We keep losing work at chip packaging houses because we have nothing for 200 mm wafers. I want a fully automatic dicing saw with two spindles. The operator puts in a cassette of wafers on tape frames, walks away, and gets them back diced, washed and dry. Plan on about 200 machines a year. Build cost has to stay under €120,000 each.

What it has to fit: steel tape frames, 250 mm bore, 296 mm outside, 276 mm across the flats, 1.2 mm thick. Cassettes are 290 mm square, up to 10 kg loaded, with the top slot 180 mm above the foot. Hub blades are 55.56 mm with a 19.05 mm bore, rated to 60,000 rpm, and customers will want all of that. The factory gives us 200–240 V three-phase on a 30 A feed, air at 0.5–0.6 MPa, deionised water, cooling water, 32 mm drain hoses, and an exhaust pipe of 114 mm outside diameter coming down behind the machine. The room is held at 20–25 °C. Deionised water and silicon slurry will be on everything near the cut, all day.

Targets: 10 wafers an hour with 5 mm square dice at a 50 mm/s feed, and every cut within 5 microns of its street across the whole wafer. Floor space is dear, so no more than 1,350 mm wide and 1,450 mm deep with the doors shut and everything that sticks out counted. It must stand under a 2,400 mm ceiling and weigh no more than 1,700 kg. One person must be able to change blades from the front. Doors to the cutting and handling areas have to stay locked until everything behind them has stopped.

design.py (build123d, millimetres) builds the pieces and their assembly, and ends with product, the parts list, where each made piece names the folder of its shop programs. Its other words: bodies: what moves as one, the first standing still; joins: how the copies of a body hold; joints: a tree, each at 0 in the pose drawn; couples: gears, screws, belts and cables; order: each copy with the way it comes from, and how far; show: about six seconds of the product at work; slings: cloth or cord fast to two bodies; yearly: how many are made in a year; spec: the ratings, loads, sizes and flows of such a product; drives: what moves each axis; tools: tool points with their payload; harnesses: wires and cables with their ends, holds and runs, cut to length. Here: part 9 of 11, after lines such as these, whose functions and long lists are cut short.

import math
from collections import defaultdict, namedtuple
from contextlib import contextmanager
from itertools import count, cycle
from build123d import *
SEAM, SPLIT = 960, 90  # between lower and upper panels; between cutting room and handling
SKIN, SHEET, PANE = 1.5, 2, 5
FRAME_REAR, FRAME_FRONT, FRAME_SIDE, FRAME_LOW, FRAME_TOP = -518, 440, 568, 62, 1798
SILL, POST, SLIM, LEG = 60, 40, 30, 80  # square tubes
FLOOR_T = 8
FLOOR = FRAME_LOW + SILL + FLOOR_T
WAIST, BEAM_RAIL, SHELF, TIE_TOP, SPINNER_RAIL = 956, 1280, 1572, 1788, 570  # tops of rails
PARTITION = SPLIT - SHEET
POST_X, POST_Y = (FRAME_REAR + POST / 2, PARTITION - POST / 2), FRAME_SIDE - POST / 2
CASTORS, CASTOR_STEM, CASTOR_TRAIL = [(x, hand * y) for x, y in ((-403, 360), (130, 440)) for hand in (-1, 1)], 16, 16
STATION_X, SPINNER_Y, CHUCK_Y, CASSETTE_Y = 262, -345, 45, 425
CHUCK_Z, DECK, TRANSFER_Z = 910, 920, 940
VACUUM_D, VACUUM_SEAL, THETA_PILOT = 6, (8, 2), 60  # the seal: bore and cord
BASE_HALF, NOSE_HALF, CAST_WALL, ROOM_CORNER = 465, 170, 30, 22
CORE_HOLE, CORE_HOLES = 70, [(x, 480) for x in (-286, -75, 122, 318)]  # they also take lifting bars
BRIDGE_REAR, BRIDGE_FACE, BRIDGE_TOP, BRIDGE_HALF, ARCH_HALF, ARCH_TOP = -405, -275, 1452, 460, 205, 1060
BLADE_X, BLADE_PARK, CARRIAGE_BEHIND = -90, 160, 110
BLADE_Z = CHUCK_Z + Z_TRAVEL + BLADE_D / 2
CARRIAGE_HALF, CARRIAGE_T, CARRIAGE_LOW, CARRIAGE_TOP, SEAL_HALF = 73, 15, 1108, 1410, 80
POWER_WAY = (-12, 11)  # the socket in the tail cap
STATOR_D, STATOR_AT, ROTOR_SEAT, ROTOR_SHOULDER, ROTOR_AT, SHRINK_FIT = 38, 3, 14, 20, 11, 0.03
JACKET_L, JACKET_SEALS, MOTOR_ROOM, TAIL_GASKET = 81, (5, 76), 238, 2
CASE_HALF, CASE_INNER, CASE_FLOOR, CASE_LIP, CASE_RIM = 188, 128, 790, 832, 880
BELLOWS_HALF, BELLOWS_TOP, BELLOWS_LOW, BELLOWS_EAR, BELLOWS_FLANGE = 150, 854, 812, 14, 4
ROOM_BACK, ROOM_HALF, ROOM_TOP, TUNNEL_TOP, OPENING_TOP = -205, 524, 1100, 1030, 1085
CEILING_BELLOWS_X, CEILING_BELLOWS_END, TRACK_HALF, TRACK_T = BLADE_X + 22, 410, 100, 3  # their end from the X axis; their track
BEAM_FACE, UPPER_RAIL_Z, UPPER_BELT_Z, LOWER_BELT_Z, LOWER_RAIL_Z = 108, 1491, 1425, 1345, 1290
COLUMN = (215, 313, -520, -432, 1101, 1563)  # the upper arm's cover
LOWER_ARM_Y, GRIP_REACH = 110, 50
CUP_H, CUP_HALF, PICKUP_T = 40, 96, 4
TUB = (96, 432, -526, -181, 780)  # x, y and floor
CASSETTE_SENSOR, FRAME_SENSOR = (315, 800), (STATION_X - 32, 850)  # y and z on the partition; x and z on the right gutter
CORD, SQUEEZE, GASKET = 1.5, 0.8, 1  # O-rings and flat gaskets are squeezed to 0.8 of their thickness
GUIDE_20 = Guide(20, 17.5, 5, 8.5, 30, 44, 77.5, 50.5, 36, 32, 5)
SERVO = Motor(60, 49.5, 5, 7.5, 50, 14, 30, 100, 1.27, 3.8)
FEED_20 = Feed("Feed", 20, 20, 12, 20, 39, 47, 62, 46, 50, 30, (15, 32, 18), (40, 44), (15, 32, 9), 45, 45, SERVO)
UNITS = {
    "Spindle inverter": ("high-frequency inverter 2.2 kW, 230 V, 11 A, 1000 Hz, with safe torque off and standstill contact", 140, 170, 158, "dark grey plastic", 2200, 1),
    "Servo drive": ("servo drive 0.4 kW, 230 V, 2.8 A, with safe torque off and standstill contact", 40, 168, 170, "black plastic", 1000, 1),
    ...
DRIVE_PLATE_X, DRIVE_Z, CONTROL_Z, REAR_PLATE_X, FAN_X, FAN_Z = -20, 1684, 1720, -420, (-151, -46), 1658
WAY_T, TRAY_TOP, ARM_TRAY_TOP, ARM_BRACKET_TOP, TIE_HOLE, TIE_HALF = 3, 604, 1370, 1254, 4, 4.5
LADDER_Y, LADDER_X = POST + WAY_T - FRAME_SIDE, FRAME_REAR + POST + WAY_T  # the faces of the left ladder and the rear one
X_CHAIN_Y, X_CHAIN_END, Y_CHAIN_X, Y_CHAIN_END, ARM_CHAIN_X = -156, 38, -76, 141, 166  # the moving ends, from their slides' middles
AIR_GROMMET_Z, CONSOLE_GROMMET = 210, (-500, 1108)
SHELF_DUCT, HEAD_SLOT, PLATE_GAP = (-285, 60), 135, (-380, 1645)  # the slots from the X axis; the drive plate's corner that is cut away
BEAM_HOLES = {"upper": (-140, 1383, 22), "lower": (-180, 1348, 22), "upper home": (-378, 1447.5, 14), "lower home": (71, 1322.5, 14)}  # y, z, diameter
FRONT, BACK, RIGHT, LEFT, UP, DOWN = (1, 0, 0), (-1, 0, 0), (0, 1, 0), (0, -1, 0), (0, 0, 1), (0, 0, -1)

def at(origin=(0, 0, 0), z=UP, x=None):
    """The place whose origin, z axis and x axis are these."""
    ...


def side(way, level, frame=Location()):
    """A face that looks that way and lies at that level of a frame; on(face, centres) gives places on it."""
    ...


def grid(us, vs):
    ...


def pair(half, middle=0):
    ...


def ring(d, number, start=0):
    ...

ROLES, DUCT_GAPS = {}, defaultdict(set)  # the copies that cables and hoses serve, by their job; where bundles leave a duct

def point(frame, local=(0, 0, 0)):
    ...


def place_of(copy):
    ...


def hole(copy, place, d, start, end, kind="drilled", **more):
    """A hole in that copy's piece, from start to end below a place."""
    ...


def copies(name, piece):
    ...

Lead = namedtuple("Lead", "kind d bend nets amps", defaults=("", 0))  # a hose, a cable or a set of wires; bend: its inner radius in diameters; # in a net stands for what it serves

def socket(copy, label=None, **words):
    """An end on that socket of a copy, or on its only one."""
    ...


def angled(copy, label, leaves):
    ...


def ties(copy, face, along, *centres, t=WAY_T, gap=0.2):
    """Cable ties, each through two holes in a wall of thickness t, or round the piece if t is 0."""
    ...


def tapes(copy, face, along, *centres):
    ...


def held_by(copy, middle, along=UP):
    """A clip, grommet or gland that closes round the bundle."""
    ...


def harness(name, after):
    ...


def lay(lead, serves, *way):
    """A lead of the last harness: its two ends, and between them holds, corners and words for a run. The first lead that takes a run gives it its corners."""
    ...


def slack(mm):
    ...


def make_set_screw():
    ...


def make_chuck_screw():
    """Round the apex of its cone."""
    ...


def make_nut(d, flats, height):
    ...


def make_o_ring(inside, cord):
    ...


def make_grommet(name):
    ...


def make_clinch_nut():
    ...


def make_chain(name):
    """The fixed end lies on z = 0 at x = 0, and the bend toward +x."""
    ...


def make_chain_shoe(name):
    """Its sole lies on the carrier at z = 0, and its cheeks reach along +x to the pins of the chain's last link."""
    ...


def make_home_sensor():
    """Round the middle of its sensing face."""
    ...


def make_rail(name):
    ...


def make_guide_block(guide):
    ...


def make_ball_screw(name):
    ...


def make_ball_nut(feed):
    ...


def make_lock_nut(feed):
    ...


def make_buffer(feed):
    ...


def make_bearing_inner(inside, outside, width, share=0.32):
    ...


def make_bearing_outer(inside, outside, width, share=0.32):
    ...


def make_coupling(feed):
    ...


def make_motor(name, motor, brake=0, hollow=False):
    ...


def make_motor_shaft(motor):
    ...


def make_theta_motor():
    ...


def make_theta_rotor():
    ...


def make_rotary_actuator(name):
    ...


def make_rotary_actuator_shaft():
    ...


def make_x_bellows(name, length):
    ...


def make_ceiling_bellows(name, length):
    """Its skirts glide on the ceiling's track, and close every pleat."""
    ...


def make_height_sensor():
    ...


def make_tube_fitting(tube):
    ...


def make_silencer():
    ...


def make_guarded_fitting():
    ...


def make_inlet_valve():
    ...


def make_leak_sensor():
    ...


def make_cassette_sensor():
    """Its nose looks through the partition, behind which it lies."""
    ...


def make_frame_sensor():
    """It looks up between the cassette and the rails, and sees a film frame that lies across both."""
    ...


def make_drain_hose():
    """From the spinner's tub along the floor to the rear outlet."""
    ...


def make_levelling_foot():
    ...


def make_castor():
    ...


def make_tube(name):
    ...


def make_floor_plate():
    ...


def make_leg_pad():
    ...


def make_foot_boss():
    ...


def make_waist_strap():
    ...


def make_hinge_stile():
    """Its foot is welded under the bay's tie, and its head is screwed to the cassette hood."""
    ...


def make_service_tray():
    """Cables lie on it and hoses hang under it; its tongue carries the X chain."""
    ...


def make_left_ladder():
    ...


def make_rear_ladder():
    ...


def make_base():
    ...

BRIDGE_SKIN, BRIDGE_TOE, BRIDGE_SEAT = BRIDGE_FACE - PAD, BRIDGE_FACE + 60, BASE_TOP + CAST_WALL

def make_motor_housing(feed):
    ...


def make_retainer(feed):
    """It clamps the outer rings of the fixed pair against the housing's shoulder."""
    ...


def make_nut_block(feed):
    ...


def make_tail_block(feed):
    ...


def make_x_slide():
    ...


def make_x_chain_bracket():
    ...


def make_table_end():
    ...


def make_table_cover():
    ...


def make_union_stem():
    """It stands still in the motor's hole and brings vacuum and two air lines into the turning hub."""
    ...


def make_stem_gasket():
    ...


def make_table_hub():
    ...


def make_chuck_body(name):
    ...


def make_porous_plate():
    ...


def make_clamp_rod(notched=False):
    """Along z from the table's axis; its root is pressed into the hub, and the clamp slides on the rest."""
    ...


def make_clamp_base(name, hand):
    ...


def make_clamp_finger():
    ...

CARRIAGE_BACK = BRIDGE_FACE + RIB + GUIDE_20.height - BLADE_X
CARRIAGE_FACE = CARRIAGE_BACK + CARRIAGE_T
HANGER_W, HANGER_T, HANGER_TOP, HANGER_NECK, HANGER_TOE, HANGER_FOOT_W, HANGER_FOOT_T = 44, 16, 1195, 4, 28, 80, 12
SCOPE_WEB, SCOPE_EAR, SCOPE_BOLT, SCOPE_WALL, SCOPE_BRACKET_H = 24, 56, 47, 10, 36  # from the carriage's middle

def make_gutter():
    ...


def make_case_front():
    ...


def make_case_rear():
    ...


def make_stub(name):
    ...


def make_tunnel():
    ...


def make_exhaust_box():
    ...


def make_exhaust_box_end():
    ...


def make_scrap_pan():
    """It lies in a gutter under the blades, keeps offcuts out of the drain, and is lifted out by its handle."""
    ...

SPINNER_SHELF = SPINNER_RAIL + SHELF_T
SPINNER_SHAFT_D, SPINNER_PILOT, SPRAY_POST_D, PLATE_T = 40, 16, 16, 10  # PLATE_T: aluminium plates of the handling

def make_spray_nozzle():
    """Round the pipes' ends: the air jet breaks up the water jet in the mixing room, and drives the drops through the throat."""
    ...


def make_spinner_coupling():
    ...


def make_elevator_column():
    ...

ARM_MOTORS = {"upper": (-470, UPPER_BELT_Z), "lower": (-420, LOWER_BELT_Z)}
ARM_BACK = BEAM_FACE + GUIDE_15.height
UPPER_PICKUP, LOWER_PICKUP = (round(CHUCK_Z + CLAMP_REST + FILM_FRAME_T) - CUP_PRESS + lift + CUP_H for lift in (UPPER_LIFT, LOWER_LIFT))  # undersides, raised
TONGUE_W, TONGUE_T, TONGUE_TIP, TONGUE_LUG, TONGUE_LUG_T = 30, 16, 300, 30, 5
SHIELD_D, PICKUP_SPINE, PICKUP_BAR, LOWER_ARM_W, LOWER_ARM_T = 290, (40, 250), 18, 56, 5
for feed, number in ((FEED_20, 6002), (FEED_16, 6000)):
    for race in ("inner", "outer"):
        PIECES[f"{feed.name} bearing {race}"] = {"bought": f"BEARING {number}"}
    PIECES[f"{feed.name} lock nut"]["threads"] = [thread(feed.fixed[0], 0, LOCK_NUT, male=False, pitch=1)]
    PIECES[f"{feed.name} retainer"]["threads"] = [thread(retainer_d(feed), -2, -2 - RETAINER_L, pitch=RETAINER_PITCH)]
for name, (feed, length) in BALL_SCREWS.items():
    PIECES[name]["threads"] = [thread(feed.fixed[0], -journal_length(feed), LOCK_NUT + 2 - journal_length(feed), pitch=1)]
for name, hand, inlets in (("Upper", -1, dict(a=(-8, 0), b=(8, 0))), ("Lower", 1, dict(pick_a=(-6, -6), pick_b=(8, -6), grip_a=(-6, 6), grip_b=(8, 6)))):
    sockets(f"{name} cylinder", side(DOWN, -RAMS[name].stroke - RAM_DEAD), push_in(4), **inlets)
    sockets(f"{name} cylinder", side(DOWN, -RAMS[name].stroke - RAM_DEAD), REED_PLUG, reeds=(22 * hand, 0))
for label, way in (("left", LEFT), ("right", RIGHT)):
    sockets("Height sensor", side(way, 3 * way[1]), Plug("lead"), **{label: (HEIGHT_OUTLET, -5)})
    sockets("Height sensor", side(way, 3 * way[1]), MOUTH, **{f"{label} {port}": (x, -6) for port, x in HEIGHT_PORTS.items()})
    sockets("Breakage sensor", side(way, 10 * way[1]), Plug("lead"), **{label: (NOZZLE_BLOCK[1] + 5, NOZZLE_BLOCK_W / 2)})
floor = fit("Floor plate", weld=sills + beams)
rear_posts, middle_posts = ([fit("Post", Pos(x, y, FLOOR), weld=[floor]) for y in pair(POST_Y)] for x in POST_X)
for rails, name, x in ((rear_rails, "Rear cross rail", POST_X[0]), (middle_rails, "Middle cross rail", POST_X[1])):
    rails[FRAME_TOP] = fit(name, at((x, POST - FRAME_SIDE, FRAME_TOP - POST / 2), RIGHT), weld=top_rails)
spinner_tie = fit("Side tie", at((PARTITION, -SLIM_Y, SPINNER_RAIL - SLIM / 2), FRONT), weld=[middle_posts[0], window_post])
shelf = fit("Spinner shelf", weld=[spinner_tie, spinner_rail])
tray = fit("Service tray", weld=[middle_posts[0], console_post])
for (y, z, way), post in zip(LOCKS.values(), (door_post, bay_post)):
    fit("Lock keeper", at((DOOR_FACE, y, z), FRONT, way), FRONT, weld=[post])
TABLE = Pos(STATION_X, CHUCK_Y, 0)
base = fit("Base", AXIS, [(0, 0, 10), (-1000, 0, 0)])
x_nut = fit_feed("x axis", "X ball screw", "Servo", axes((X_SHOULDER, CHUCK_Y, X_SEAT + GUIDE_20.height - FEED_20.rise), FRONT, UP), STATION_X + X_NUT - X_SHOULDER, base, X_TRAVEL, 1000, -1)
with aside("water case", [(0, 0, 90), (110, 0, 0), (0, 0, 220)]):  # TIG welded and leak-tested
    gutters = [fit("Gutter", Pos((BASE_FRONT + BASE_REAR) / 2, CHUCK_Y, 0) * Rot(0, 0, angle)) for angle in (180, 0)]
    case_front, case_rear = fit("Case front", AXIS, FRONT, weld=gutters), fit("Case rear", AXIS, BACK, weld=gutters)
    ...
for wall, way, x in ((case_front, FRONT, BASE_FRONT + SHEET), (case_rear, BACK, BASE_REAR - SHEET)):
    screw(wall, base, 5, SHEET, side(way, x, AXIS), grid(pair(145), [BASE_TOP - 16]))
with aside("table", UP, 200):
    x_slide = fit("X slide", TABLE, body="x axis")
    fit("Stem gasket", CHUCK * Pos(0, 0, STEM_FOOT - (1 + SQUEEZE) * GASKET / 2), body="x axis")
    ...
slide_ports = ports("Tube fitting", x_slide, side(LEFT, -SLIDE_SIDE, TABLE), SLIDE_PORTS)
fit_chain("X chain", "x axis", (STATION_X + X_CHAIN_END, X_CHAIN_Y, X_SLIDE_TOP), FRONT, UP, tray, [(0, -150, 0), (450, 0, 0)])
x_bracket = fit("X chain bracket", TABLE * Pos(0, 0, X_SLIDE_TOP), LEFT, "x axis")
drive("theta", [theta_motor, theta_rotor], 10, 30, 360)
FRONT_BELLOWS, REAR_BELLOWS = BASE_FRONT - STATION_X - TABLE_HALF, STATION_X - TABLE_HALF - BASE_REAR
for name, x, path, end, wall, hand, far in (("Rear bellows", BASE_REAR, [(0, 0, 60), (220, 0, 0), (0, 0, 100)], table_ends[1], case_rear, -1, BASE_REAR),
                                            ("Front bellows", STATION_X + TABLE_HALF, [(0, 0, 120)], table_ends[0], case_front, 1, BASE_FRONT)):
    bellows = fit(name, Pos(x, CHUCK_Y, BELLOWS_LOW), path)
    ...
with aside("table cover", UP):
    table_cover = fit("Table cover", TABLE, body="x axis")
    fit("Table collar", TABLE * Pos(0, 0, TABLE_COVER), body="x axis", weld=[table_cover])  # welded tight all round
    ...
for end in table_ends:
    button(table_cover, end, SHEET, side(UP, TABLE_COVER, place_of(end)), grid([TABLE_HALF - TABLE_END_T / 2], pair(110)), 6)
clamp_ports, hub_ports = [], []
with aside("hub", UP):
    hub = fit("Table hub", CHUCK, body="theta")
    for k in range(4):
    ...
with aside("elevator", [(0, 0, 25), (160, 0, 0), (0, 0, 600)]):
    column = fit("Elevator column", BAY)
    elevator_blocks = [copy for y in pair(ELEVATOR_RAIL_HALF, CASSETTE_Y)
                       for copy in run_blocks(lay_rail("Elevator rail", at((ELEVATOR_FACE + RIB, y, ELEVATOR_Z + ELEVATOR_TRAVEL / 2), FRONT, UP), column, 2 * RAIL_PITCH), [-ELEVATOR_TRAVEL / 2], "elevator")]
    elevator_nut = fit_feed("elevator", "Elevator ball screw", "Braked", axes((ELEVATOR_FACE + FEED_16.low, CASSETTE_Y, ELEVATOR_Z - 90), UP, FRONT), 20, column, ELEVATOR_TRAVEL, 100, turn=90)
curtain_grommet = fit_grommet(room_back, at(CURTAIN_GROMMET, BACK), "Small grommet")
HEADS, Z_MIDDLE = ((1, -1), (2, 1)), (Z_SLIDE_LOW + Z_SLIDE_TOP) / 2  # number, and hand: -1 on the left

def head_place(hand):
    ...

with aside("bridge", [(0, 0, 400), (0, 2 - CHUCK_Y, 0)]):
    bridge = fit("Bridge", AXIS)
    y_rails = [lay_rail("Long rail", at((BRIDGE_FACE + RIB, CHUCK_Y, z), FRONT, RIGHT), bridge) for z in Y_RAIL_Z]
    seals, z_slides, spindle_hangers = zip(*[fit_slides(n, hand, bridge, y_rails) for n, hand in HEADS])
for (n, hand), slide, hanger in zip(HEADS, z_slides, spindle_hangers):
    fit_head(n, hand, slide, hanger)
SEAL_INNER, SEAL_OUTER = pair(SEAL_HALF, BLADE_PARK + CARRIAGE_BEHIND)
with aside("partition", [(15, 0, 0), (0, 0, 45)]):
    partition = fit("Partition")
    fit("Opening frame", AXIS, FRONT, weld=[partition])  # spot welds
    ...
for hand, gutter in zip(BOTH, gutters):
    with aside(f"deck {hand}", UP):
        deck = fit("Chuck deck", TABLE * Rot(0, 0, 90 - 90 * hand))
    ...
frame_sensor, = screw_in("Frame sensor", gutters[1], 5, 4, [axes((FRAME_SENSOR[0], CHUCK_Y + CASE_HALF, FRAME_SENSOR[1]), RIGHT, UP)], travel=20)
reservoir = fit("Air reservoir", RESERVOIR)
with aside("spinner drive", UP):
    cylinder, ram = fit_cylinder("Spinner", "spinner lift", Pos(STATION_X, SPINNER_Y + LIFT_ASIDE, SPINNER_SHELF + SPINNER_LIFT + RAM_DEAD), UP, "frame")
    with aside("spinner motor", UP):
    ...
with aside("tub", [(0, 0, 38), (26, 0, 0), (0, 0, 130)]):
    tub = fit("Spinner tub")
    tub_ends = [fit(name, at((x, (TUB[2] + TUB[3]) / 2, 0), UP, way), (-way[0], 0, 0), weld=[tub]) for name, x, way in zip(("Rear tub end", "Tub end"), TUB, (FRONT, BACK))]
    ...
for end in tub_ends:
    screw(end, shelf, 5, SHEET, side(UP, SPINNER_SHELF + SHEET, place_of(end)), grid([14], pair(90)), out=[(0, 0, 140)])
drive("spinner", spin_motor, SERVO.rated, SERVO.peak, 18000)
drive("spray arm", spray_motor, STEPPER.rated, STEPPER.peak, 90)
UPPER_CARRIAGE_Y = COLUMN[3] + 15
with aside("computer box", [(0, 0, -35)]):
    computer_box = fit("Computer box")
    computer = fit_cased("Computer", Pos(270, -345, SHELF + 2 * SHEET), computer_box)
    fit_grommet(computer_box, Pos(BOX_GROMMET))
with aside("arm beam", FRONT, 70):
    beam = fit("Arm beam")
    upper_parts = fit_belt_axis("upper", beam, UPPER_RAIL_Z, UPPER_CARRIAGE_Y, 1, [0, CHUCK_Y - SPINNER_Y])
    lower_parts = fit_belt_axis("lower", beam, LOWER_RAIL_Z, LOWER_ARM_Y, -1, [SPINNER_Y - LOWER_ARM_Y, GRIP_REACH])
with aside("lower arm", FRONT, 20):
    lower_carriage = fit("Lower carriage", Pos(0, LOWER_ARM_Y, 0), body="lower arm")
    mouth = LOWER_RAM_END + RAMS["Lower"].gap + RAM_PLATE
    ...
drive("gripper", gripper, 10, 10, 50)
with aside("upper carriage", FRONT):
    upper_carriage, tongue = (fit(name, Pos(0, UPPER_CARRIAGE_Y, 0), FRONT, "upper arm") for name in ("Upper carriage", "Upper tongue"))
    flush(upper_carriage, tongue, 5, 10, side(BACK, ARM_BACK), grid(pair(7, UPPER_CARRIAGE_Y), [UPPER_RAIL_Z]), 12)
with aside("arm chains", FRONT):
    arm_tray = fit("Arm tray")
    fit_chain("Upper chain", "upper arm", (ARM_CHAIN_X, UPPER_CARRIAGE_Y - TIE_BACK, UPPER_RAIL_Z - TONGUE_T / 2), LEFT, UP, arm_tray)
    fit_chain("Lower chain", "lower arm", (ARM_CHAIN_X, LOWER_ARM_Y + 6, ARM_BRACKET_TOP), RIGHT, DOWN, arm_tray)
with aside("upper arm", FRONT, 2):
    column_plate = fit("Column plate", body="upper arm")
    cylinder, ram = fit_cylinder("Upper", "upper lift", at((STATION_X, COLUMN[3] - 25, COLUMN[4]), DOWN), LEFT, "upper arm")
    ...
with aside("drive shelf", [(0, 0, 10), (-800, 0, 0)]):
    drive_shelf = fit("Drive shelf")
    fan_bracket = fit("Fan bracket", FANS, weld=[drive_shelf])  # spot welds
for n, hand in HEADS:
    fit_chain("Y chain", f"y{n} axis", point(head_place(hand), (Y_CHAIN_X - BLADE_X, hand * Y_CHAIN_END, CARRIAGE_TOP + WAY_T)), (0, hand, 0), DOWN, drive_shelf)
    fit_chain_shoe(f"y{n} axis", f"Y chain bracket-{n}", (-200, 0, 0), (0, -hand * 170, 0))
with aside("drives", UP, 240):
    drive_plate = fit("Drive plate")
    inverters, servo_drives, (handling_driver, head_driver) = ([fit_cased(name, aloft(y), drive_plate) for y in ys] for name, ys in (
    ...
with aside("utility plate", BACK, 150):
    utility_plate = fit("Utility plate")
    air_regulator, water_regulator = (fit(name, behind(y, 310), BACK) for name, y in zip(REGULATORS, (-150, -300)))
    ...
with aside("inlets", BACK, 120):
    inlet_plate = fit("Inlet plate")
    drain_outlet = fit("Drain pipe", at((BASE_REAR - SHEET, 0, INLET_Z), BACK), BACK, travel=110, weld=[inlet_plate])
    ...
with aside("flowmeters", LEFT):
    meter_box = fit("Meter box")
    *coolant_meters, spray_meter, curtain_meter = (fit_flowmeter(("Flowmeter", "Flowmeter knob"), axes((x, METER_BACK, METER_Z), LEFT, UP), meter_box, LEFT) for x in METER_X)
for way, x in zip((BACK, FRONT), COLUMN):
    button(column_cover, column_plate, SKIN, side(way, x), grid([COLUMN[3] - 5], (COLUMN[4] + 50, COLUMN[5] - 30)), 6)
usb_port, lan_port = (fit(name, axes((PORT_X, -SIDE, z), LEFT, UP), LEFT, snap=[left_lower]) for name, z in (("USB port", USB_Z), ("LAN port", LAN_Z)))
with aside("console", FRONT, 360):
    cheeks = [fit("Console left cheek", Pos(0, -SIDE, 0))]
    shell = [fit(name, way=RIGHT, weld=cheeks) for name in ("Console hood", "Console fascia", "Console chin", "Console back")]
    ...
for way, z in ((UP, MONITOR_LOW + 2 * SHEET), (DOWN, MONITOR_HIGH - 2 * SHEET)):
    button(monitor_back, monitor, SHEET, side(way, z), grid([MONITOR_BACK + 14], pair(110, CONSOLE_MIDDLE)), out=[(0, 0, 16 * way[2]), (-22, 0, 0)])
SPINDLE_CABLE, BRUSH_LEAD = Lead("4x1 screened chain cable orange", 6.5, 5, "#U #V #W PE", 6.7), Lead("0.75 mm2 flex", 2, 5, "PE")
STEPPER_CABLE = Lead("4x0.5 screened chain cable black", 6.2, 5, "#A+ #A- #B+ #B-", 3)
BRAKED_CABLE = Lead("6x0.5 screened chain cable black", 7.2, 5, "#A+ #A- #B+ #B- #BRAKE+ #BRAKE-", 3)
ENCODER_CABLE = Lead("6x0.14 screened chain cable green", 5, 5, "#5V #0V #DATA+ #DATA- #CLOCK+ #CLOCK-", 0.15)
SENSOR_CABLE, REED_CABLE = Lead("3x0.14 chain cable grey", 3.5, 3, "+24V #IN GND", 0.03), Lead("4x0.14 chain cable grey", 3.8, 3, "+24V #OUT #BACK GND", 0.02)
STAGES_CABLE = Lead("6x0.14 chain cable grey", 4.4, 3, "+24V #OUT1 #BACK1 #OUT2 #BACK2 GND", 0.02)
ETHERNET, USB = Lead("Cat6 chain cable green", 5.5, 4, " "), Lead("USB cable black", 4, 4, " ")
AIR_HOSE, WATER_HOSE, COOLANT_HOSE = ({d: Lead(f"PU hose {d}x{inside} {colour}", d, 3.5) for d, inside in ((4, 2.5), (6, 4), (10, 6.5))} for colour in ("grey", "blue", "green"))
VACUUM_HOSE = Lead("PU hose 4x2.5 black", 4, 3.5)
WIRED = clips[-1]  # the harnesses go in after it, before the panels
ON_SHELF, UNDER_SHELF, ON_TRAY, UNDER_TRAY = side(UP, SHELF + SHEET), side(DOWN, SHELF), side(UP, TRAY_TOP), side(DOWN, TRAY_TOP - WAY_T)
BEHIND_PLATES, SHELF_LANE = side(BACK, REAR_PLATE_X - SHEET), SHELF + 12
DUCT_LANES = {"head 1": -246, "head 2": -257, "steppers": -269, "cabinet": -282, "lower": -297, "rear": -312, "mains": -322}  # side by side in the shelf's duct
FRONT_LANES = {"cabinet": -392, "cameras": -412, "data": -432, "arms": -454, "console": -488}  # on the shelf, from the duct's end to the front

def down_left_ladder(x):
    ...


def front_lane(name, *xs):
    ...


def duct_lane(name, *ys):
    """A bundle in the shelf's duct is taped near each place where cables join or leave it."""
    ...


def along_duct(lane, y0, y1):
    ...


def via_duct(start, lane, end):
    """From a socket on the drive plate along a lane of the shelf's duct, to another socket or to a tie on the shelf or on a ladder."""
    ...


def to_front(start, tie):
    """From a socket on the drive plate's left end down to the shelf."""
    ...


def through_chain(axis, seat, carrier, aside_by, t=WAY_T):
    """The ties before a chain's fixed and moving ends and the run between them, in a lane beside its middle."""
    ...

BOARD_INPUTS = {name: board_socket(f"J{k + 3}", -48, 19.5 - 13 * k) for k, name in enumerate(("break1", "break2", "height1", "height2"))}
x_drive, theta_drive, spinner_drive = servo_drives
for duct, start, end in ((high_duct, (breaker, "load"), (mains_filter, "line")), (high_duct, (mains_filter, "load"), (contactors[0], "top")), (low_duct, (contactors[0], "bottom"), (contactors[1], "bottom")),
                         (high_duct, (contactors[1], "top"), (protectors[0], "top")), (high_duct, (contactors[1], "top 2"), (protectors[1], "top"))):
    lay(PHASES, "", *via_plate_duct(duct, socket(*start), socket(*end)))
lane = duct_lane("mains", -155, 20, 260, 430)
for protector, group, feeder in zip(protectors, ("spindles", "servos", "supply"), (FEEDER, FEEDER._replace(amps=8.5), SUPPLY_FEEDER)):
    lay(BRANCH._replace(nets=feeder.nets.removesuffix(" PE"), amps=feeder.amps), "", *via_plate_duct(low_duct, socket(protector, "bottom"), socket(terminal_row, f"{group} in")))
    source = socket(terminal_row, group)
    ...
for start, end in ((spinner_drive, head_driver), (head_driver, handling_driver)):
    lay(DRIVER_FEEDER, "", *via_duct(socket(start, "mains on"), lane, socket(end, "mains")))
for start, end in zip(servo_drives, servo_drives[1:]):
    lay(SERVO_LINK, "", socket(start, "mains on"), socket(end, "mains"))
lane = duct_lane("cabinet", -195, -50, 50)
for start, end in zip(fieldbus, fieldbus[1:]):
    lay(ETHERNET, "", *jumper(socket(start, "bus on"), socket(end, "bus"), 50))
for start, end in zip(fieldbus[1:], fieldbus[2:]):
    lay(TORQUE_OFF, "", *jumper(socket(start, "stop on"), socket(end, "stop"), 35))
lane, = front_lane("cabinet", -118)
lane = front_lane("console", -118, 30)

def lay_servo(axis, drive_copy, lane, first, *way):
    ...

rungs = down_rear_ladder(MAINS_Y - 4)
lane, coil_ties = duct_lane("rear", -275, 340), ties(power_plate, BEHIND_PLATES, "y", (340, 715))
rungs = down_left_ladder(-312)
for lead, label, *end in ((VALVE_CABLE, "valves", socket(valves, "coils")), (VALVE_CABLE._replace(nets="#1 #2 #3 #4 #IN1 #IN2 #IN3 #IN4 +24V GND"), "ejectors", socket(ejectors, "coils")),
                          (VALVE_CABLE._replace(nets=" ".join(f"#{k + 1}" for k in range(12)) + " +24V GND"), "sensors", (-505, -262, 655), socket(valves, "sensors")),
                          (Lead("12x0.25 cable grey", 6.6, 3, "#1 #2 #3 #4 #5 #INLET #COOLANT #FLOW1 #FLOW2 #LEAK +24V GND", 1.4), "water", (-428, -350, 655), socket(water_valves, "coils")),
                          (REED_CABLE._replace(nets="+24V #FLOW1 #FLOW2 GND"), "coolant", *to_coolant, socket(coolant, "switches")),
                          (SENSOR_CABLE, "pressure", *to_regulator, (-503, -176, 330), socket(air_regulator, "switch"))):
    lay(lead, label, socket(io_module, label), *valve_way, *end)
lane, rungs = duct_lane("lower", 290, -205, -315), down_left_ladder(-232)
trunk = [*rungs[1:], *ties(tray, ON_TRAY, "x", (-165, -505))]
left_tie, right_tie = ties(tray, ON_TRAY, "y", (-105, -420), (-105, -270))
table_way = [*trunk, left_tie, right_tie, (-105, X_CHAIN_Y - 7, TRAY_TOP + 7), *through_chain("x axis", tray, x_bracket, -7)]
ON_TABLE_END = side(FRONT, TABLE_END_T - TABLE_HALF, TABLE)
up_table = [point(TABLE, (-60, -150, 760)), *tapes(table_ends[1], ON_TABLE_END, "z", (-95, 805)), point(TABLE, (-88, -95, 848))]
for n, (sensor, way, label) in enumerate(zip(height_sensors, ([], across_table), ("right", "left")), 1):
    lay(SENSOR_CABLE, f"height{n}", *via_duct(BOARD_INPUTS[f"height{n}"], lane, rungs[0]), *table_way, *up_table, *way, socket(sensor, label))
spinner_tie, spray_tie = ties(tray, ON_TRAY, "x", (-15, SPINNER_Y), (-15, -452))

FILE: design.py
lay_servo("spinner", spinner_drive, lane, rungs[0], *trunk, left_tie, spinner_tie, slack(14))
lay(REED_CABLE, "spinner lift", socket(io_module, "spinner lift"), (-232, LADDER_Y + 12, DRIVE_Z), rungs[0], *trunk, left_tie, spinner_tie, socket(ROLES["spinner lift"], "reeds"))
for lead, label, end in ((STEPPER_CABLE, "motor 2", "motor"), (ENCODER_CABLE, "scale 1", "encoder")):
    lay(lead, "spray arm", *via_duct(socket(handling_driver, label), lane, rungs[0]), *trunk, spray_tie, (75, -420, 659), socket(ROLES["spray arm"], end))
(core_x, core_z), (rail_core_x, _) = CORE_HOLES[1:3]
IN_CORE = side(UP, core_z - CORE_HOLE / 2)
elevator_way = [*trunk, left_tie, right_tie, (core_x, -195, 625), (core_x, -195, 450), *tapes(base, IN_CORE, "y", *grid([core_x], pair(160, CHUCK_Y)))]
lay(BRAKED_CABLE, "elevator", *via_duct(socket(handling_driver, "motor 1"), lane, rungs[0]), *elevator_way, socket(ROLES["elevator"]))
lay(SENSOR_CABLE, "elevator home", *via_duct(socket(handling_driver, "home 1"), lane, rungs[0]), *elevator_way, (5, 310, 445), (5, 378, 445), socket(ROLES["elevator home"]))
data_way = [*front_lane("data", 30, -118), (-232, -432, SHELF_LANE), (-232, -515, SHELF_LANE), rungs[0], *trunk, *ties(tray, ON_TRAY, "x", (-50, -512)), (20, -575, 640), *tapes(middle_posts[0], side(LEFT, -FRAME_SIDE), "x", (POST_X[1], 640))]
on_tub, = tapes(tub, side(LEFT, TUB[2]), "x", (STATION_X, TUB[4] + 12))
for lead, label, port in ((ETHERNET, "lan", lan_port), (USB, "usb", usb_port)):
    lay(lead, "", socket(computer, label), *data_way, on_tub, socket(port, after=port))


def on_head(hand, x, outward, z):
    return x, point(head_place(hand))[1] + hand * outward, z


def down_head(n, hand, web_x, neck_aside):
    """From a Y chain in a bow, which takes up the Z stroke, to the microscope's bracket, and on through the seal plate."""
    head = head_place(hand)
    return (on_head(hand, web_x, -35, CARRIAGE_TOP + 14), slack(-28), *ties(f"Microscope bracket-{n}", side((0, hand, 0), -hand * SCOPE_WEB, head), "z", (web_x - BLADE_X, Z_MIDDLE + 1), t=SCOPE_WALL),
            *ties(f"Spindle hanger-{n}", side(FRONT, HANGER_NECK, head), "z", (hand * neck_aside, ROOM_TOP - 3), t=0))


for n, _ in HEADS:  # three quarters of a turn along the wall of the motor's room let the socket be soldered outside
    harness(f"Winding leads {n}", f"Tail cap-{n}")
    stator = f"Spindle stator-{n}"
    turn = [point(place_of(stator), (*spot, JACKET_L + 5 - STATOR_AT)) for spot in [*ring(33, 8, 225)[:6], POWER_WAY]]
    lay(Lead("AWG18 PTFE", 1.7, 2, SPINDLE_CABLE.nets, SPINDLE_CABLE.amps), f"spindle {n}", socket(stator), *turn, socket(f"Spindle socket-{n}", "cups"))

harness("Head cables", WIRED)
camera_lane = front_lane("cameras", 30, -118)
for (n, hand), inverter in zip(HEADS, inverters):
    y_axis, z_axis, slot = f"y{n} axis", f"z{n} axis", CHUCK_Y + hand * HEAD_SLOT
    lane, (first,) = duct_lane(f"head {n}", -355, -205, slot - 62, *[slot + 62, 45] * (hand < 0)), ties(drive_shelf, ON_SHELF, "x", (-205, slot))
    carriage_way = [(-175, slot, SHELF + 10), (-135, slot, SHELF - 12), (Y_CHAIN_X + 9, slot, SHELF - 12), *through_chain(y_axis, drive_shelf, f"Y chain bracket-{n}", 9 * hand)]
    spindle_way = [*carriage_way, *down_head(n, hand, -60, -10)]
    for lead, serves, start, *end in (
            (SPINDLE_CABLE, f"spindle {n}", socket(inverter, "motor"), on_head(hand, -70, -10, 1054), on_head(hand, -70, 90, 1054), on_head(hand, BLADE_X + 82 * hand, 176, 1046),
             angled(f"Spindle socket-{n}", "power", (hand, 0, 0))),
            (BRUSH_LEAD, "", socket(inverter, "earth"), on_head(hand, -70, -10, 1066), on_head(hand, -60, 180, 1030), socket(f"Brush holder-{n}")),
            (SENSOR_CABLE, f"break{n}", BOARD_INPUTS[f"break{n}"], slack(15), socket(f"Breakage sensor-{n}", "right" if hand > 0 else "left"))):
        lay(lead, serves, *via_duct(start, lane, first), *spindle_way, *end)
    for lead, serves, label, *end in (
            (BRAKED_CABLE, z_axis, f"motor {2 * n}", on_head(hand, -70, 0, 1428), socket(ROLES[z_axis])),
            (SENSOR_CABLE, f"z{n} home", f"home {2 * n}", on_head(hand, -110, 85, 1422), on_head(hand, -198, 66, 1385), *tapes(f"Y carriage-{n}", side(FRONT, CARRIAGE_FACE, head_place(hand)), "z", (hand * 66, 1315)),
             *tapes(f"Y carriage-{n}", side(FRONT, CARRIAGE_FACE, head_place(hand)), "y", (hand * 38, 1288), (-hand * 10, 1288)), on_head(hand, -197, -26, 1288), on_head(hand, -197, -26, 1266), slack(-3), socket(ROLES[f"{z_axis} home"])),
            (ENCODER_CABLE, f"scale {n}", f"scale {n}", on_head(hand, -67, 46, 1424), on_head(hand, CARRIAGE_BACK - 5, 50, 1450), socket(f"Scale head-{n}"))):
        lay(lead, serves, *via_duct(socket(head_driver, label), lane, first), *carriage_way, *end)
    lay(ETHERNET, "", socket(computer, f"camera {n}"), *camera_lane, *along_duct(lane, FRONT_LANES["cameras"], slot), first, *carriage_way, slack(42), socket(f"Microscope-{n}", "camera"))

harness("Stepper cables", WIRED)
lane, (front_tie,) = duct_lane("steppers", -365, -160, 40, 240, 440), front_lane("arms", -60)
for n, hand in HEADS:
    y_axis = f"y{n} axis"
    motor = socket(ROLES[y_axis])
    over_motor, past_ribs = (motor.spot.X, motor.spot.Y, SHELF_LANE + 6 - 8 * hand), CHUCK_Y + hand * 430
    shelf_edge = ties(drive_shelf, ON_SHELF, "y", *[(DUCT_LANES["steppers"] + 4, FRAME_SIDE - POST - 12)] * (hand > 0))
    for lead, serves, label, *end in (
            (STEPPER_CABLE, y_axis, f"motor {2 * n - 1}", *[slack(-12)] * (hand > 0), motor),
            (SENSOR_CABLE, f"y{n} home", f"home {2 * n - 1}", (*over_motor[:2], SHELF - 30), *tapes(bridge, side(FRONT, BRIDGE_SKIN), "z", (past_ribs, 1420), (past_ribs, 1340)),
             (BRIDGE_FACE, past_ribs, 1312), (BRIDGE_FACE + 4, CHUCK_Y + hand * 346, 1312), socket(ROLES[f"{y_axis} home"]))):
        lay(lead, serves, *via_duct(socket(head_driver, label), lane, motor)[:-1 - len(shelf_edge)], *shelf_edge, over_motor, *end)
for k, which in enumerate(ARM_MOTORS, 3):
    motor = socket(ROLES[f"{which} arm"])
    lay(STEPPER_CABLE, f"{which} arm", *via_duct(socket(handling_driver, f"motor {k}"), lane, front_tie), (25, FRONT_LANES["arms"], SHELF_LANE + 6), motor)
to_hangers = [(25, FRONT_LANES["arms"], SHELF_LANE - 4), (25, -430, SHELF - 16)]
hangers = ties(drive_shelf, UNDER_SHELF, "y", *grid([25], (-385, -230, 20)))
ARM_CARRIERS = {"upper": (1, tongue, TONGUE_T), "lower": (-1, arm_bracket, SHEET)}  # the side from which its chain is fed, what carries its moving end, and how thick that is
INTO_COLUMN = COLUMN[3] - 16


def through_beam(name, hand):
    """From under the shelf down behind the arm beam, and along one side of a hole in it."""
    y, z, d = BEAM_HOLES[name]
    return (25, y + hand * (d / 2 - 2), SHELF - 8), (25, y + hand * (d / 2 - 2), z), *tapes(beam, side((0, -hand, 0), y + hand * d / 2), "x", (PARTITION + 3, z))


def into_column(x, z, inside_x):
    """From the upper chain back over the tongue, and beside it into the column."""
    inside = side(LEFT, COLUMN[3] - PLATE_T)
    return ((x, UPPER_CARRIAGE_Y + 38, UPPER_RAIL_Z - 20), (x, UPPER_CARRIAGE_Y + 38, UPPER_RAIL_Z + 20), *ties(tongue, side(UP, UPPER_RAIL_Z + TONGUE_T / 2), "y", (x, UPPER_CARRIAGE_Y), t=0),
            (x, INTO_COLUMN, UPPER_RAIL_Z + 9), *tapes(column_plate, inside, "x", (COLUMN[0] + 7, z)), *tapes(column_plate, inside, "z", (inside_x, 1400)))


arm_ways = {}
for k, (which, (hand, carrier, thickness)) in enumerate(ARM_CARRIERS.items(), 3):
    *down, passage = through_beam(which, hand)
    arm_ways[which] = [*to_hangers, *hangers[:2], *down, passage, (ARM_CHAIN_X + 5, *down[1][1:]), *through_chain(f"{which} arm", arm_tray, carrier, 5, thickness)]
    way = through_beam(f"{which} home", hand)
    lay(SENSOR_CABLE, f"{which} home", *via_duct(socket(handling_driver, f"home {k}"), lane, front_tie), *to_hangers, *(way[1:] if hand > 0 else (*hangers, *way)), socket(ROLES[f"{which} arm home"]))
lay(REED_CABLE, "upper lift", *to_front(socket(io_module, "upper lift"), front_tie), *arm_ways["upper"], *into_column(ARM_CHAIN_X + 5, UPPER_RAIL_Z - 8, 246), socket(ROLES["upper lift"], "reeds"))
lay(STAGES_CABLE, "lower lift", *to_front(socket(io_module, "lower lift"), front_tie), *arm_ways["lower"], (ARM_CHAIN_X + 5, 22, 1258), (ARM_BACK - 2, 22, 1263), *tapes(lower_carriage, side(BACK, ARM_BACK), "y", (86, 1263)), socket(ROLES["lower lift"], "reeds"))

# ---------------------------------------------------------------- hoses: air, vacuum, water and coolant


def from_coolant(label):
    """From the coolant manifold up over the water valves."""
    port = socket(coolant, label)
    return port, (-497, port.spot.Y, port.spot.Z), *tapes(water_valves, side(BACK, REAR_PLATE_X - SHEET - UNITS["Water valve"][3]), "z", (port.spot.Y, 450))


harness("Supply hoses", WIRED)
for lead, start, end in ((AIR_HOSE[10], (inlets["air"],), (air_regulator, "inlet")), (AIR_HOSE[10], (air_regulator, "outlet"), (valves, "supply")), (AIR_HOSE[6], (air_regulator, "ejectors"), (ejectors, "supply")),
                         (WATER_HOSE[10], (inlets["water"], "mouth"), (water_regulator, "inlet")), (WATER_HOSE[10], (water_regulator, "outlet"), (water_valves, "supply")),
                         *((COOLANT_HOSE[10], (inlets[name], "mouth"), (coolant, name)) for name in ("coolant in", "coolant out"))):
    lay(lead, "", socket(*start), socket(*end))
feed = socket(air_regulator, "reservoir")
lay(AIR_HOSE[10], "", feed, (feed.spot.X - 8, feed.spot.Y, AIR_GROMMET_Z), held_by(air_grommet, (0, 0, -1)),
    *ties(floor, side(UP, FLOOR), "x", (-280, -225), (-165, -245), (-50, -272), t=FLOOR_T, gap=SHEET), socket(reservoir, "inlet"))
meter_ties = ties(utility_plate, side(RIGHT, LADDER_Y - WAY_T + SHEET), "z", (-462, 690), (-462, 735))
for n, meter in enumerate(coolant_meters, 1):
    lay(COOLANT_HOSE[6], "", *from_coolant(f"flow {n}"), (-492, -400 - 20 * n, 540), *meter_ties, socket(meter, "inlet"))
for label, meter in (("spray", spray_meter), ("curtain", curtain_meter)):
    lay(WATER_HOSE[6], "", socket(water_valves, label), *meter_ties, socket(meter, "inlet"))


def lay_pair(valve, *way, stage=""):
    """Both hoses from a valve to what it drives, the last of the way."""
    for port in "ab":
        lay(AIR_HOSE[4], "", socket(valves, f"{valve} {port}"), *way[:-1], socket(way[-1], stage + port))


harness("Lower hoses", WIRED)
from_valves = [*ties(utility_plate, BEHIND_PLATES, "y", (-385, 585)), (-430, -452, 585)]
trunk = ties(tray, UNDER_TRAY, "x", (-370, -452), (-160, -452))
left_tie, right_tie = ties(tray, UNDER_TRAY, "y", (-50, -385), (-50, -245), gap=SHEET)
table_way = [*from_valves, *trunk, left_tie, right_tie, (-50, X_CHAIN_Y + 8, 595), *through_chain("x axis", tray, x_bracket, 8)]
for lead, start, port in zip((VACUUM_HOSE, AIR_HOSE[4], AIR_HOSE[4]), (socket(ejectors, "chuck"), socket(valves, "clamps a"), socket(valves, "clamps b")), slide_ports):
    lay(lead, "", start, *table_way, socket(port))
up_table = [point(TABLE, (-45, -150, 764)), point(TABLE, (-86, -103, 764)), *tapes(table_ends[1], ON_TABLE_END, "z", (-103, 805))]
rinse = socket(water_valves, "rinse")
for lead, port, *way in ((WATER_HOSE[4], "water", rinse, (rinse.spot.X, -440, 590), *table_way[2:]), (AIR_HOSE[4], "air", socket(valves, "forks a"), *table_way)):
    lay(lead, "", *way, *up_table, socket(height_sensors[0], f"right {port}"))
spinner_tie, water_tie = ties(tray, UNDER_TRAY, "x", (-15, -310), (-15, -412))
lay_pair("spinner lift", *from_valves, *trunk, left_tie, spinner_tie, (80, -290, 615), ROLES["spinner lift"])
lay(VACUUM_HOSE, "", socket(ejectors, "spinner"), *from_valves, *trunk, left_tie, spinner_tie, (150, SPINNER_Y, 480), (STATION_X, SPINNER_Y, 480), socket(ROLES["spinner"], "vacuum"))
rail_way = [*from_valves, *trunk, left_tie, right_tie, *tapes(base, IN_CORE, "y", *grid([rail_core_x], pair(150, CHUCK_Y))), (rail_core_x, 240, 452),
            *tapes(base, side(RIGHT, CHUCK_Y + NOSE_HALF), "z", (rail_core_x, 620)), (STATION_X, 241, 750), *tapes(gutters[1], side(RIGHT, CHUCK_Y + CASE_HALF), "z", (STATION_X, 830))]
for axis in ("front rail", "rear rail"):
    lay_pair(axis, *rail_way, (STATION_X, 245, DECK + 5), ROLES[axis])
    lay(REED_CABLE, axis, socket(valves, axis), *rail_way, (STATION_X, 245, DECK + 5), socket(ROLES[axis], "reeds"))
lay(SENSOR_CABLE, "frame", socket(valves, "frame"), *rail_way[:-2], (FRAME_SENSOR[0], 245, 760), socket(frame_sensor))
lay(SENSOR_CABLE, "cassette", socket(valves, "cassette"), *rail_way[:-2], (PARTITION - 10, 250, 700), socket(cassette_sensor))
lay(AIR_HOSE[4], "", socket(valves, "curtain a"), *rail_way[:-2], (rail_core_x, 240, 740), *tapes(gutters[1], side(RIGHT, CHUCK_Y + CASE_HALF), "z", (rail_core_x - 15, 802)), socket(air_curtain_port))
water_way = [*trunk, slack(4), water_tie, (30, -412, 595), (97, -412, 615), *ties(shelf, side(UP, SPINNER_SHELF), "x", (290, -412), t=10)]
for n, meter in enumerate(cutting_meters, 1):
    valve = socket(water_valves, f"cutting {n}")
    lay(WATER_HOSE[6], "", valve, (valve.spot.X, valve.spot.Y, 590), *water_way, slack(25), socket(meter, "inlet"))
lay(AIR_HOSE[4], "", socket(valves, "drying a"), *from_valves, *trunk, water_tie, (30, -412, 595), (97, -400, 615), *ties(shelf, side(UP, SPINNER_SHELF), "x", (165, -432), t=10),
    (235, -445, SPINNER_SHELF + 4), (235, -490, 750), slack(-35), socket(drying_port))

harness("Upper hoses", WIRED)
rungs = down_left_ladder(-275)[::-1]
tray_tie, = ties(tray, ON_TRAY, "x", (-365, -480))
from_valves = [*ties(utility_plate, BEHIND_PLATES, "y", (-385, 620)), (-431, -480, 620), tray_tie]
from_front = [*ties(tray, UNDER_TRAY, "x", (-70, -490), (-195, -500)), (-275, -505, 585)]
meter_ties = [*ties(shelf, side(UP, SPINNER_SHELF), "x", (290, -432), t=10), (97, -430, 615), (20, -445, 590)]
lay(WATER_HOSE[6], "", socket(spray_meter, "outlet"), (-275, -500, 870), rungs[0], *from_front[::-1], (20, -445, 590), (97, -440, 615), *ties(shelf, side(UP, SPINNER_SHELF), "x", (180, -452), t=10),
    (270, -452, SPINNER_SHELF + 4), (270, -490, 760), slack(-50), socket(spray_port))
lay(WATER_HOSE[6], "", socket(curtain_meter, "outlet"), held_by(curtain_grommet, (0, 0, -1)), *tapes(partition, side(BACK, PARTITION), "y", (-420, DECK + 10)), socket(curtain_port))
for (n, hand), meter in zip(HEADS, cutting_meters):
    x = -202 - 10 * hand
    to_chain = [*ties(drive_shelf, UNDER_SHELF, "y", *grid([x], (-410, -230, -20, 150)[:2 * n])), *[(x, -150, SHELF - 10), (Y_CHAIN_X - 9, -150, SHELF - 10)] * (hand < 0)]
    way = [*rungs[1:], *to_chain, *through_chain(f"y{n} axis", drive_shelf, f"Y chain bracket-{n}", -9 * hand), *down_head(n, hand, -80, 6)]
    ends = {name: socket(ROLES[f"{name} {n}"]) for name in ("bearing", "flow", "return", "cutting")}
    loops = {name: [on_head(hand, -74, 6, 1066), on_head(hand, end.spot.X, 192, 1050), end] for name, end in ends.items()}
    lay(AIR_HOSE[6], "", socket(reservoir, f"bearing {n}"), *from_front, rungs[0], *way, *loops["bearing"])
    lay(COOLANT_HOSE[6], "", socket(coolant_meters[n - 1], "outlet"), (-330, -495, 880), *way, *loops["flow"])
    lay(COOLANT_HOSE[6], "", *from_coolant(f"return {n}"), (-488, -480, 615), tray_tie, rungs[0], *way, *loops["return"])
    lay(WATER_HOSE[6], "", socket(meter, "outlet"), slack(25), *meter_ties, *from_front, rungs[0], *way, slack(10), ends["cutting"])
    for lead, start, label in ((AIR_HOSE[4], f"lock {n} a", "port"), (SENSOR_CABLE, f"lock {n}", "switch")):
        end = socket(ROLES[f"lock {n}"], label)
        lay(lead, f"lock {n}", socket(valves, start), *from_valves, rungs[0], *way, on_head(hand, -74, 50, 1060), on_head(hand, end.spot.X, 70, 1025), on_head(hand, end.spot.X, 60, BLADE_Z), end)
    lay(SENSOR_CABLE, f"cover {n}", socket(valves, f"cover {n}"), *from_valves, rungs[0], *way, socket(ROLES[f"nozzles {n}"], "switch"))
    lay_pair(f"cover {n}", *from_valves, rungs[0], *way, ROLES[f"nozzles {n}"])
arm_trunk = [*from_valves, *rungs, *ties(drive_shelf, UNDER_SHELF, "x", (-170, -488)), (-30, -488, SHELF - 8)]
hangers = ties(drive_shelf, UNDER_SHELF, "y", (-30, -420), (-30, -250))
for which, (hand, carrier, thickness) in ARM_CARRIERS.items():
    y, z = BEAM_HOLES[which][0] - 4 * hand, BEAM_HOLES[which][1]
    arm_ways[which] = [*arm_trunk, *hangers, (36, y, SHELF - 60), (36, y, z), (ARM_CHAIN_X - 3, y, z), *through_chain(f"{which} arm", arm_tray, carrier, -3, thickness)]
way = [*arm_ways["upper"], *into_column(ARM_CHAIN_X - 4, UPPER_RAIL_Z, STATION_X)]
lay_pair("upper lift", *way, ROLES["upper lift"])
outlet = (302, COLUMN[3], COLUMN[4] + 30)
hole(column_plate, at(outlet, RIGHT), VACUUM_HOSE.d, 0, 10)  # the hose is a push fit in it

lay(VACUUM_HOSE, "", socket(ejectors, "upper"), *way, (outlet[0], INTO_COLUMN, 1340), *tapes(column_plate, side(LEFT, COLUMN[3] - PLATE_T), "z", (outlet[0], 1260)), (outlet[0], INTO_COLUMN - 18, outlet[2]), held_by(column_plate, point(Pos(outlet), (0, -5, 0)), RIGHT),
    (298, -280, outlet[2]), (294, -280, 1072), *ties(shield, side(UP, UPPER_PICKUP + 2 * PICKUP_T), "y", (292, -375), t=PICKUP_T), (292, -420, 1072), (292, -420, 1036), (STATION_X, -400, 1045), socket(ROLES["upper lift manifold"], "barb 180"))
way = [*arm_ways["lower"], (ARM_CHAIN_X - 4, 28, 1260), (ARM_BACK - 5, 28, 1254), *tapes(lower_carriage, side(BACK, ARM_BACK), "y", (81, 1254))]
for stage in ("pick", "grip"):
    lay_pair(f"lower {stage}", *way, ROLES["lower lift"], stage=f"{stage} ")
way = [*arm_ways["lower"], (ARM_CHAIN_X - 4, 24, 1260), (152, 24, 1220), *ties(lower_carriage, side(FRONT, ARM_BACK + PLATE_T), "y", (LOWER_ARM_Y, 1222), t=10), (150, 195, 1222), (105, 200, 1068),
       *ties(lower_arm, side(FRONT, SPLIT + 11), "y", (126, 1068), t=5), (105, 74, 1068), (105, 74, 1008), *tapes(lower_arm, side(LEFT, LOWER_ARM_Y - LOWER_ARM_W / 2), "x", (150, LOWER_PICKUP + PICKUP_T + 2.5))]
lay(VACUUM_HOSE, "", socket(ejectors, "lower"), *way, (195, 78, 993), socket(ROLES["lower lift manifold"], "barb 180"))
lay(AIR_HOSE[4], "", socket(valves, "gripper a"), *way, (205, 78, 985), (215, 221, 983), socket(ROLES["gripper"], "port"))
lay(SENSOR_CABLE, "gripper", socket(valves, "gripper"), *way, (205, 82, 992), (215, 221, 992), socket(ROLES["gripper"], "sensor"))

harness("Purge tubes", WIRED)
for n, _ in HEADS:
    lay(AIR_HOSE[4], "", socket(ROLES[f"purge {n}"]), socket(f"Microscope-{n}", "purge"))

harness("Cup tubes", WIRED)
for body in ("upper lift", "lower lift"):
    for angle, cup in zip(range(45, 360, 90), ROLES[f"{body} cups"]):
        lay(VACUUM_HOSE, "", socket(ROLES[f"{body} manifold"], f"barb {angle}"), socket(cup))

harness("Rinse tubes", "@table cover")
under_cover = tapes(table_cover, side(DOWN, BELLOWS_TOP, TABLE), "y", *grid([-83], pair(50)))
for port in ("water", "air"):
    lay((WATER_HOSE if port == "water" else AIR_HOSE)[4], "", socket(height_sensors[0], f"right {port} on"), *under_cover, socket(height_sensors[1], f"left {port}"))

harness("Clamp tubes", "@hub")
for start, end in zip(hub_ports, clamp_ports[2:] + clamp_ports[:2]):
    lay(AIR_HOSE[4], "", socket(start), slack(-9 * end.startswith("Guarded")), socket(end))


if __name__ == "__main__":
    assembly = Compound(children=[
        *copies("Rear bellows", make_x_bellows("Rear bellows", REAR_BELLOWS)),  # Rear bellows
        *copies("Front bellows", make_x_bellows("Front bellows", FRONT_BELLOWS)),  # Front bellows
        *copies("Middle ceiling bellows", make_ceiling_bellows("Middle ceiling bellows", 2 * SEAL_INNER)),  # Middle ceiling bellows
        *copies("Outer ceiling bellows", make_ceiling_bellows("Outer ceiling bellows", CEILING_BELLOWS_END - SEAL_OUTER)),  # Outer ceiling bellows
        *copies("Base sill", make_tube("Base sill")),  # Base sill
        *copies("Base beam", make_tube("Base beam")),  # Base beam
        *copies("Floor plate", make_floor_plate()),  # Floor plate
        *copies("Foot boss", make_foot_boss()),  # Foot boss
        *copies("Base leg", make_tube("Base leg")),  # Base leg
        *copies("Leg pad", make_leg_pad()),  # Leg pad
        *copies("Post", make_tube("Post")),  # Post
        *copies("Window post", make_tube("Window post")),  # Window post
        *copies("Console post", make_tube("Console post")),  # Console post
        *copies("Door post", make_tube("Door post")),  # Door post
        *copies("Bay post", make_tube("Bay post")),  # Bay post
        *copies("Rear cross rail", make_tube("Rear cross rail")),  # Rear cross rail
        *copies("Middle cross rail", make_tube("Middle cross rail")),  # Middle cross rail
        *copies("Waist strap", make_waist_strap()),  # Waist strap
        *copies("Top rail", make_tube("Top rail")),  # Top rail
        *copies("Side tie", make_tube("Side tie")),  # Side tie
        *copies("Top tie", make_tube("Top tie")),  # Top tie
        *copies("Spinner rail", make_tube("Spinner rail")),  # Spinner rail
        *copies("Bay rail", make_tube("Bay rail")),  # Bay rail
        *copies("Service tray", make_service_tray()),  # Service tray
        *copies("Left ladder", make_left_ladder()),  # Left ladder
        *copies("Rear ladder", make_rear_ladder()),  # Rear ladder
        *copies("Levelling foot", make_levelling_foot()),  # Levelling foot
        *copies("Castor", make_castor()),  # Castor
        *copies("Castor nut", make_nut(CASTOR_STEM, 24, 14.8)),  # Castor nut
        *copies("Hinge stile", make_hinge_stile()),  # Hinge stile
        *copies("Base", make_base()),  # Base
        *copies("Long rail", make_rail("Long rail")),  # Long rail
        *copies("Guide block 20", make_guide_block(GUIDE_20)),  # Guide block 20
        *copies("X ball screw", make_ball_screw("X ball screw")),  # X ball screw
        *copies("Feed ball nut", make_ball_nut(FEED_20)),  # Feed ball nut
        *copies("Feed nut block", make_nut_block(FEED_20)),  # Feed nut block
        *copies("Feed motor housing", make_motor_housing(FEED_20)),  # Feed motor housing
        *copies("Feed pair outer", make_bearing_outer(*FEED_20.fixed, 0.45)),  # Feed pair outer
        *copies("Feed pair inner", make_bearing_inner(*FEED_20.fixed, 0.45)),  # Feed pair inner
        *copies("Feed retainer", make_retainer(FEED_20)),  # Feed retainer
        *copies("Feed buffer", make_buffer(FEED_20)),  # Feed buffer
        *copies("Feed lock nut", make_lock_nut(FEED_20)),  # Feed lock nut
        *copies("Feed coupling", make_coupling(FEED_20)),  # Feed coupling
        *copies("Spinner coupling", make_spinner_coupling()),  # Spinner coupling
        *copies("Spray nozzle", make_spray_nozzle()),  # Spray nozzle
        *copies("Inlet valve", make_inlet_valve()),  # Inlet valve
        *copies("Leak sensor", make_leak_sensor()),  # Leak sensor
        *copies("Cassette sensor", make_cassette_sensor()),  # Cassette sensor
        *copies("Frame sensor", make_frame_sensor()),  # Frame sensor
        *copies("Servo motor", make_motor("Servo motor", SERVO)),  # Servo motor
        *copies("Servo shaft", make_motor_shaft(SERVO)),  # Servo shaft
        *copies("Feed bearing inner", make_bearing_inner(*FEED_20.tail)),  # Feed bearing inner
        *copies("Feed bearing outer", make_bearing_outer(*FEED_20.tail)),  # Feed bearing outer
        *copies("Feed tail block", make_tail_block(FEED_20)),  # Feed tail block
        *copies("Home sensor", make_home_sensor()),  # Home sensor
        *copies("Gutter", make_gutter()),  # Gutter
        *copies("Scrap pan", make_scrap_pan()),  # Scrap pan
        *copies("Case front", make_case_front()),  # Case front
        *copies("Case rear", make_case_rear()),  # Case rear
        *copies("Tunnel", make_tunnel()),  # Tunnel
        *copies("Drain stub", make_stub("Drain stub")),  # Drain stub
        *copies("Drain pipe", make_stub("Drain pipe")),  # Drain pipe
        *copies("Drain hose", make_drain_hose()),  # Drain hose
        *copies("Clinch nut", make_clinch_nut()),  # Clinch nut
        *copies("Grommet", make_grommet("Grommet")),  # Grommet
        *copies("Hose grommet", make_grommet("Hose grommet")),  # Hose grommet
        *copies("Small grommet", make_grommet("Small grommet")),  # Small grommet
        *copies("Exhaust box", make_exhaust_box()),  # Exhaust box
        *copies("Exhaust box end", make_exhaust_box_end()),  # Exhaust box end
        *copies("Exhaust stub", make_stub("Exhaust stub")),  # Exhaust stub
        *copies("X slide", make_x_slide()),  # X slide
        *copies("Stem gasket", make_stem_gasket()),  # Stem gasket
        *copies("Union stem", make_union_stem()),  # Union stem
        *copies("O-ring 31x1.5", make_o_ring(31, CORD)),  # O-ring 31x1.5
        *copies("O-ring 17x1.5", make_o_ring(17, CORD)),  # O-ring 17x1.5
        *copies("O-ring 8x2", make_o_ring(*VACUUM_SEAL)),  # O-ring 8x2
        *copies("O-ring 14x1.5", make_o_ring(SERVO.shaft, CORD)),  # O-ring 14x1.5
        *copies("Theta motor", make_theta_motor()),  # Theta motor
        *copies("Theta rotor", make_theta_rotor()),  # Theta rotor
        *copies("Table end", make_table_end()),  # Table end
        *copies("X chain", make_chain("X chain")),  # X chain
        *copies("X chain shoe", make_chain_shoe("X chain")),  # X chain shoe
        *copies("X chain bracket", make_x_chain_bracket()),  # X chain bracket
        *copies("Table cover", make_table_cover()),  # Table cover
        *copies("Table collar", make_stub("Table collar")),  # Table collar
        *copies("Height sensor", make_height_sensor()),  # Height sensor
        *copies("Table hub", make_table_hub()),  # Table hub
        *copies("Clamp rod", make_clamp_rod()),  # Clamp rod
        *copies("Notched clamp rod", make_clamp_rod(notched=True)),  # Notched clamp rod
        *copies("Clamp base", make_clamp_base("Clamp base", 1)),  # Clamp base
        *copies("Left clamp base", make_clamp_base("Left clamp base", -1)),  # Left clamp base
        *copies("Set screw", make_set_screw()),  # Set screw
        *copies("Rotary actuator", make_rotary_actuator("Rotary actuator")),  # Rotary actuator
        *copies("Rotary actuator shaft", make_rotary_actuator_shaft()),  # Rotary actuator shaft
        *copies("Clamp finger", make_clamp_finger()),  # Clamp finger
        *copies("Guarded fitting", make_guarded_fitting()),  # Guarded fitting
        *copies("Tube fitting", make_tube_fitting(4)),  # Tube fitting
        *copies("Hose fitting", make_tube_fitting(6)),  # Hose fitting
        *copies("Silencer", make_silencer()),  # Silencer
        *copies("Chuck body", make_chuck_body("Chuck body")),  # Chuck body
        *copies("Chuck screw", make_chuck_screw()),  # Chuck screw
        *copies("Porous plate", make_porous_plate()),  # Porous plate
        *copies("Elevator column", make_elevator_column()),  # Elevator column
        *copies("Elevator rail", make_rail("Elevator rail")),  # Elevator rail
        *copies("Long ball screw", make_ball_screw("Long ball screw")),  # Long ball screw
        *copies("Elevator ball screw", make_ball_screw("Elevator ball screw")),  # Elevator ball screw
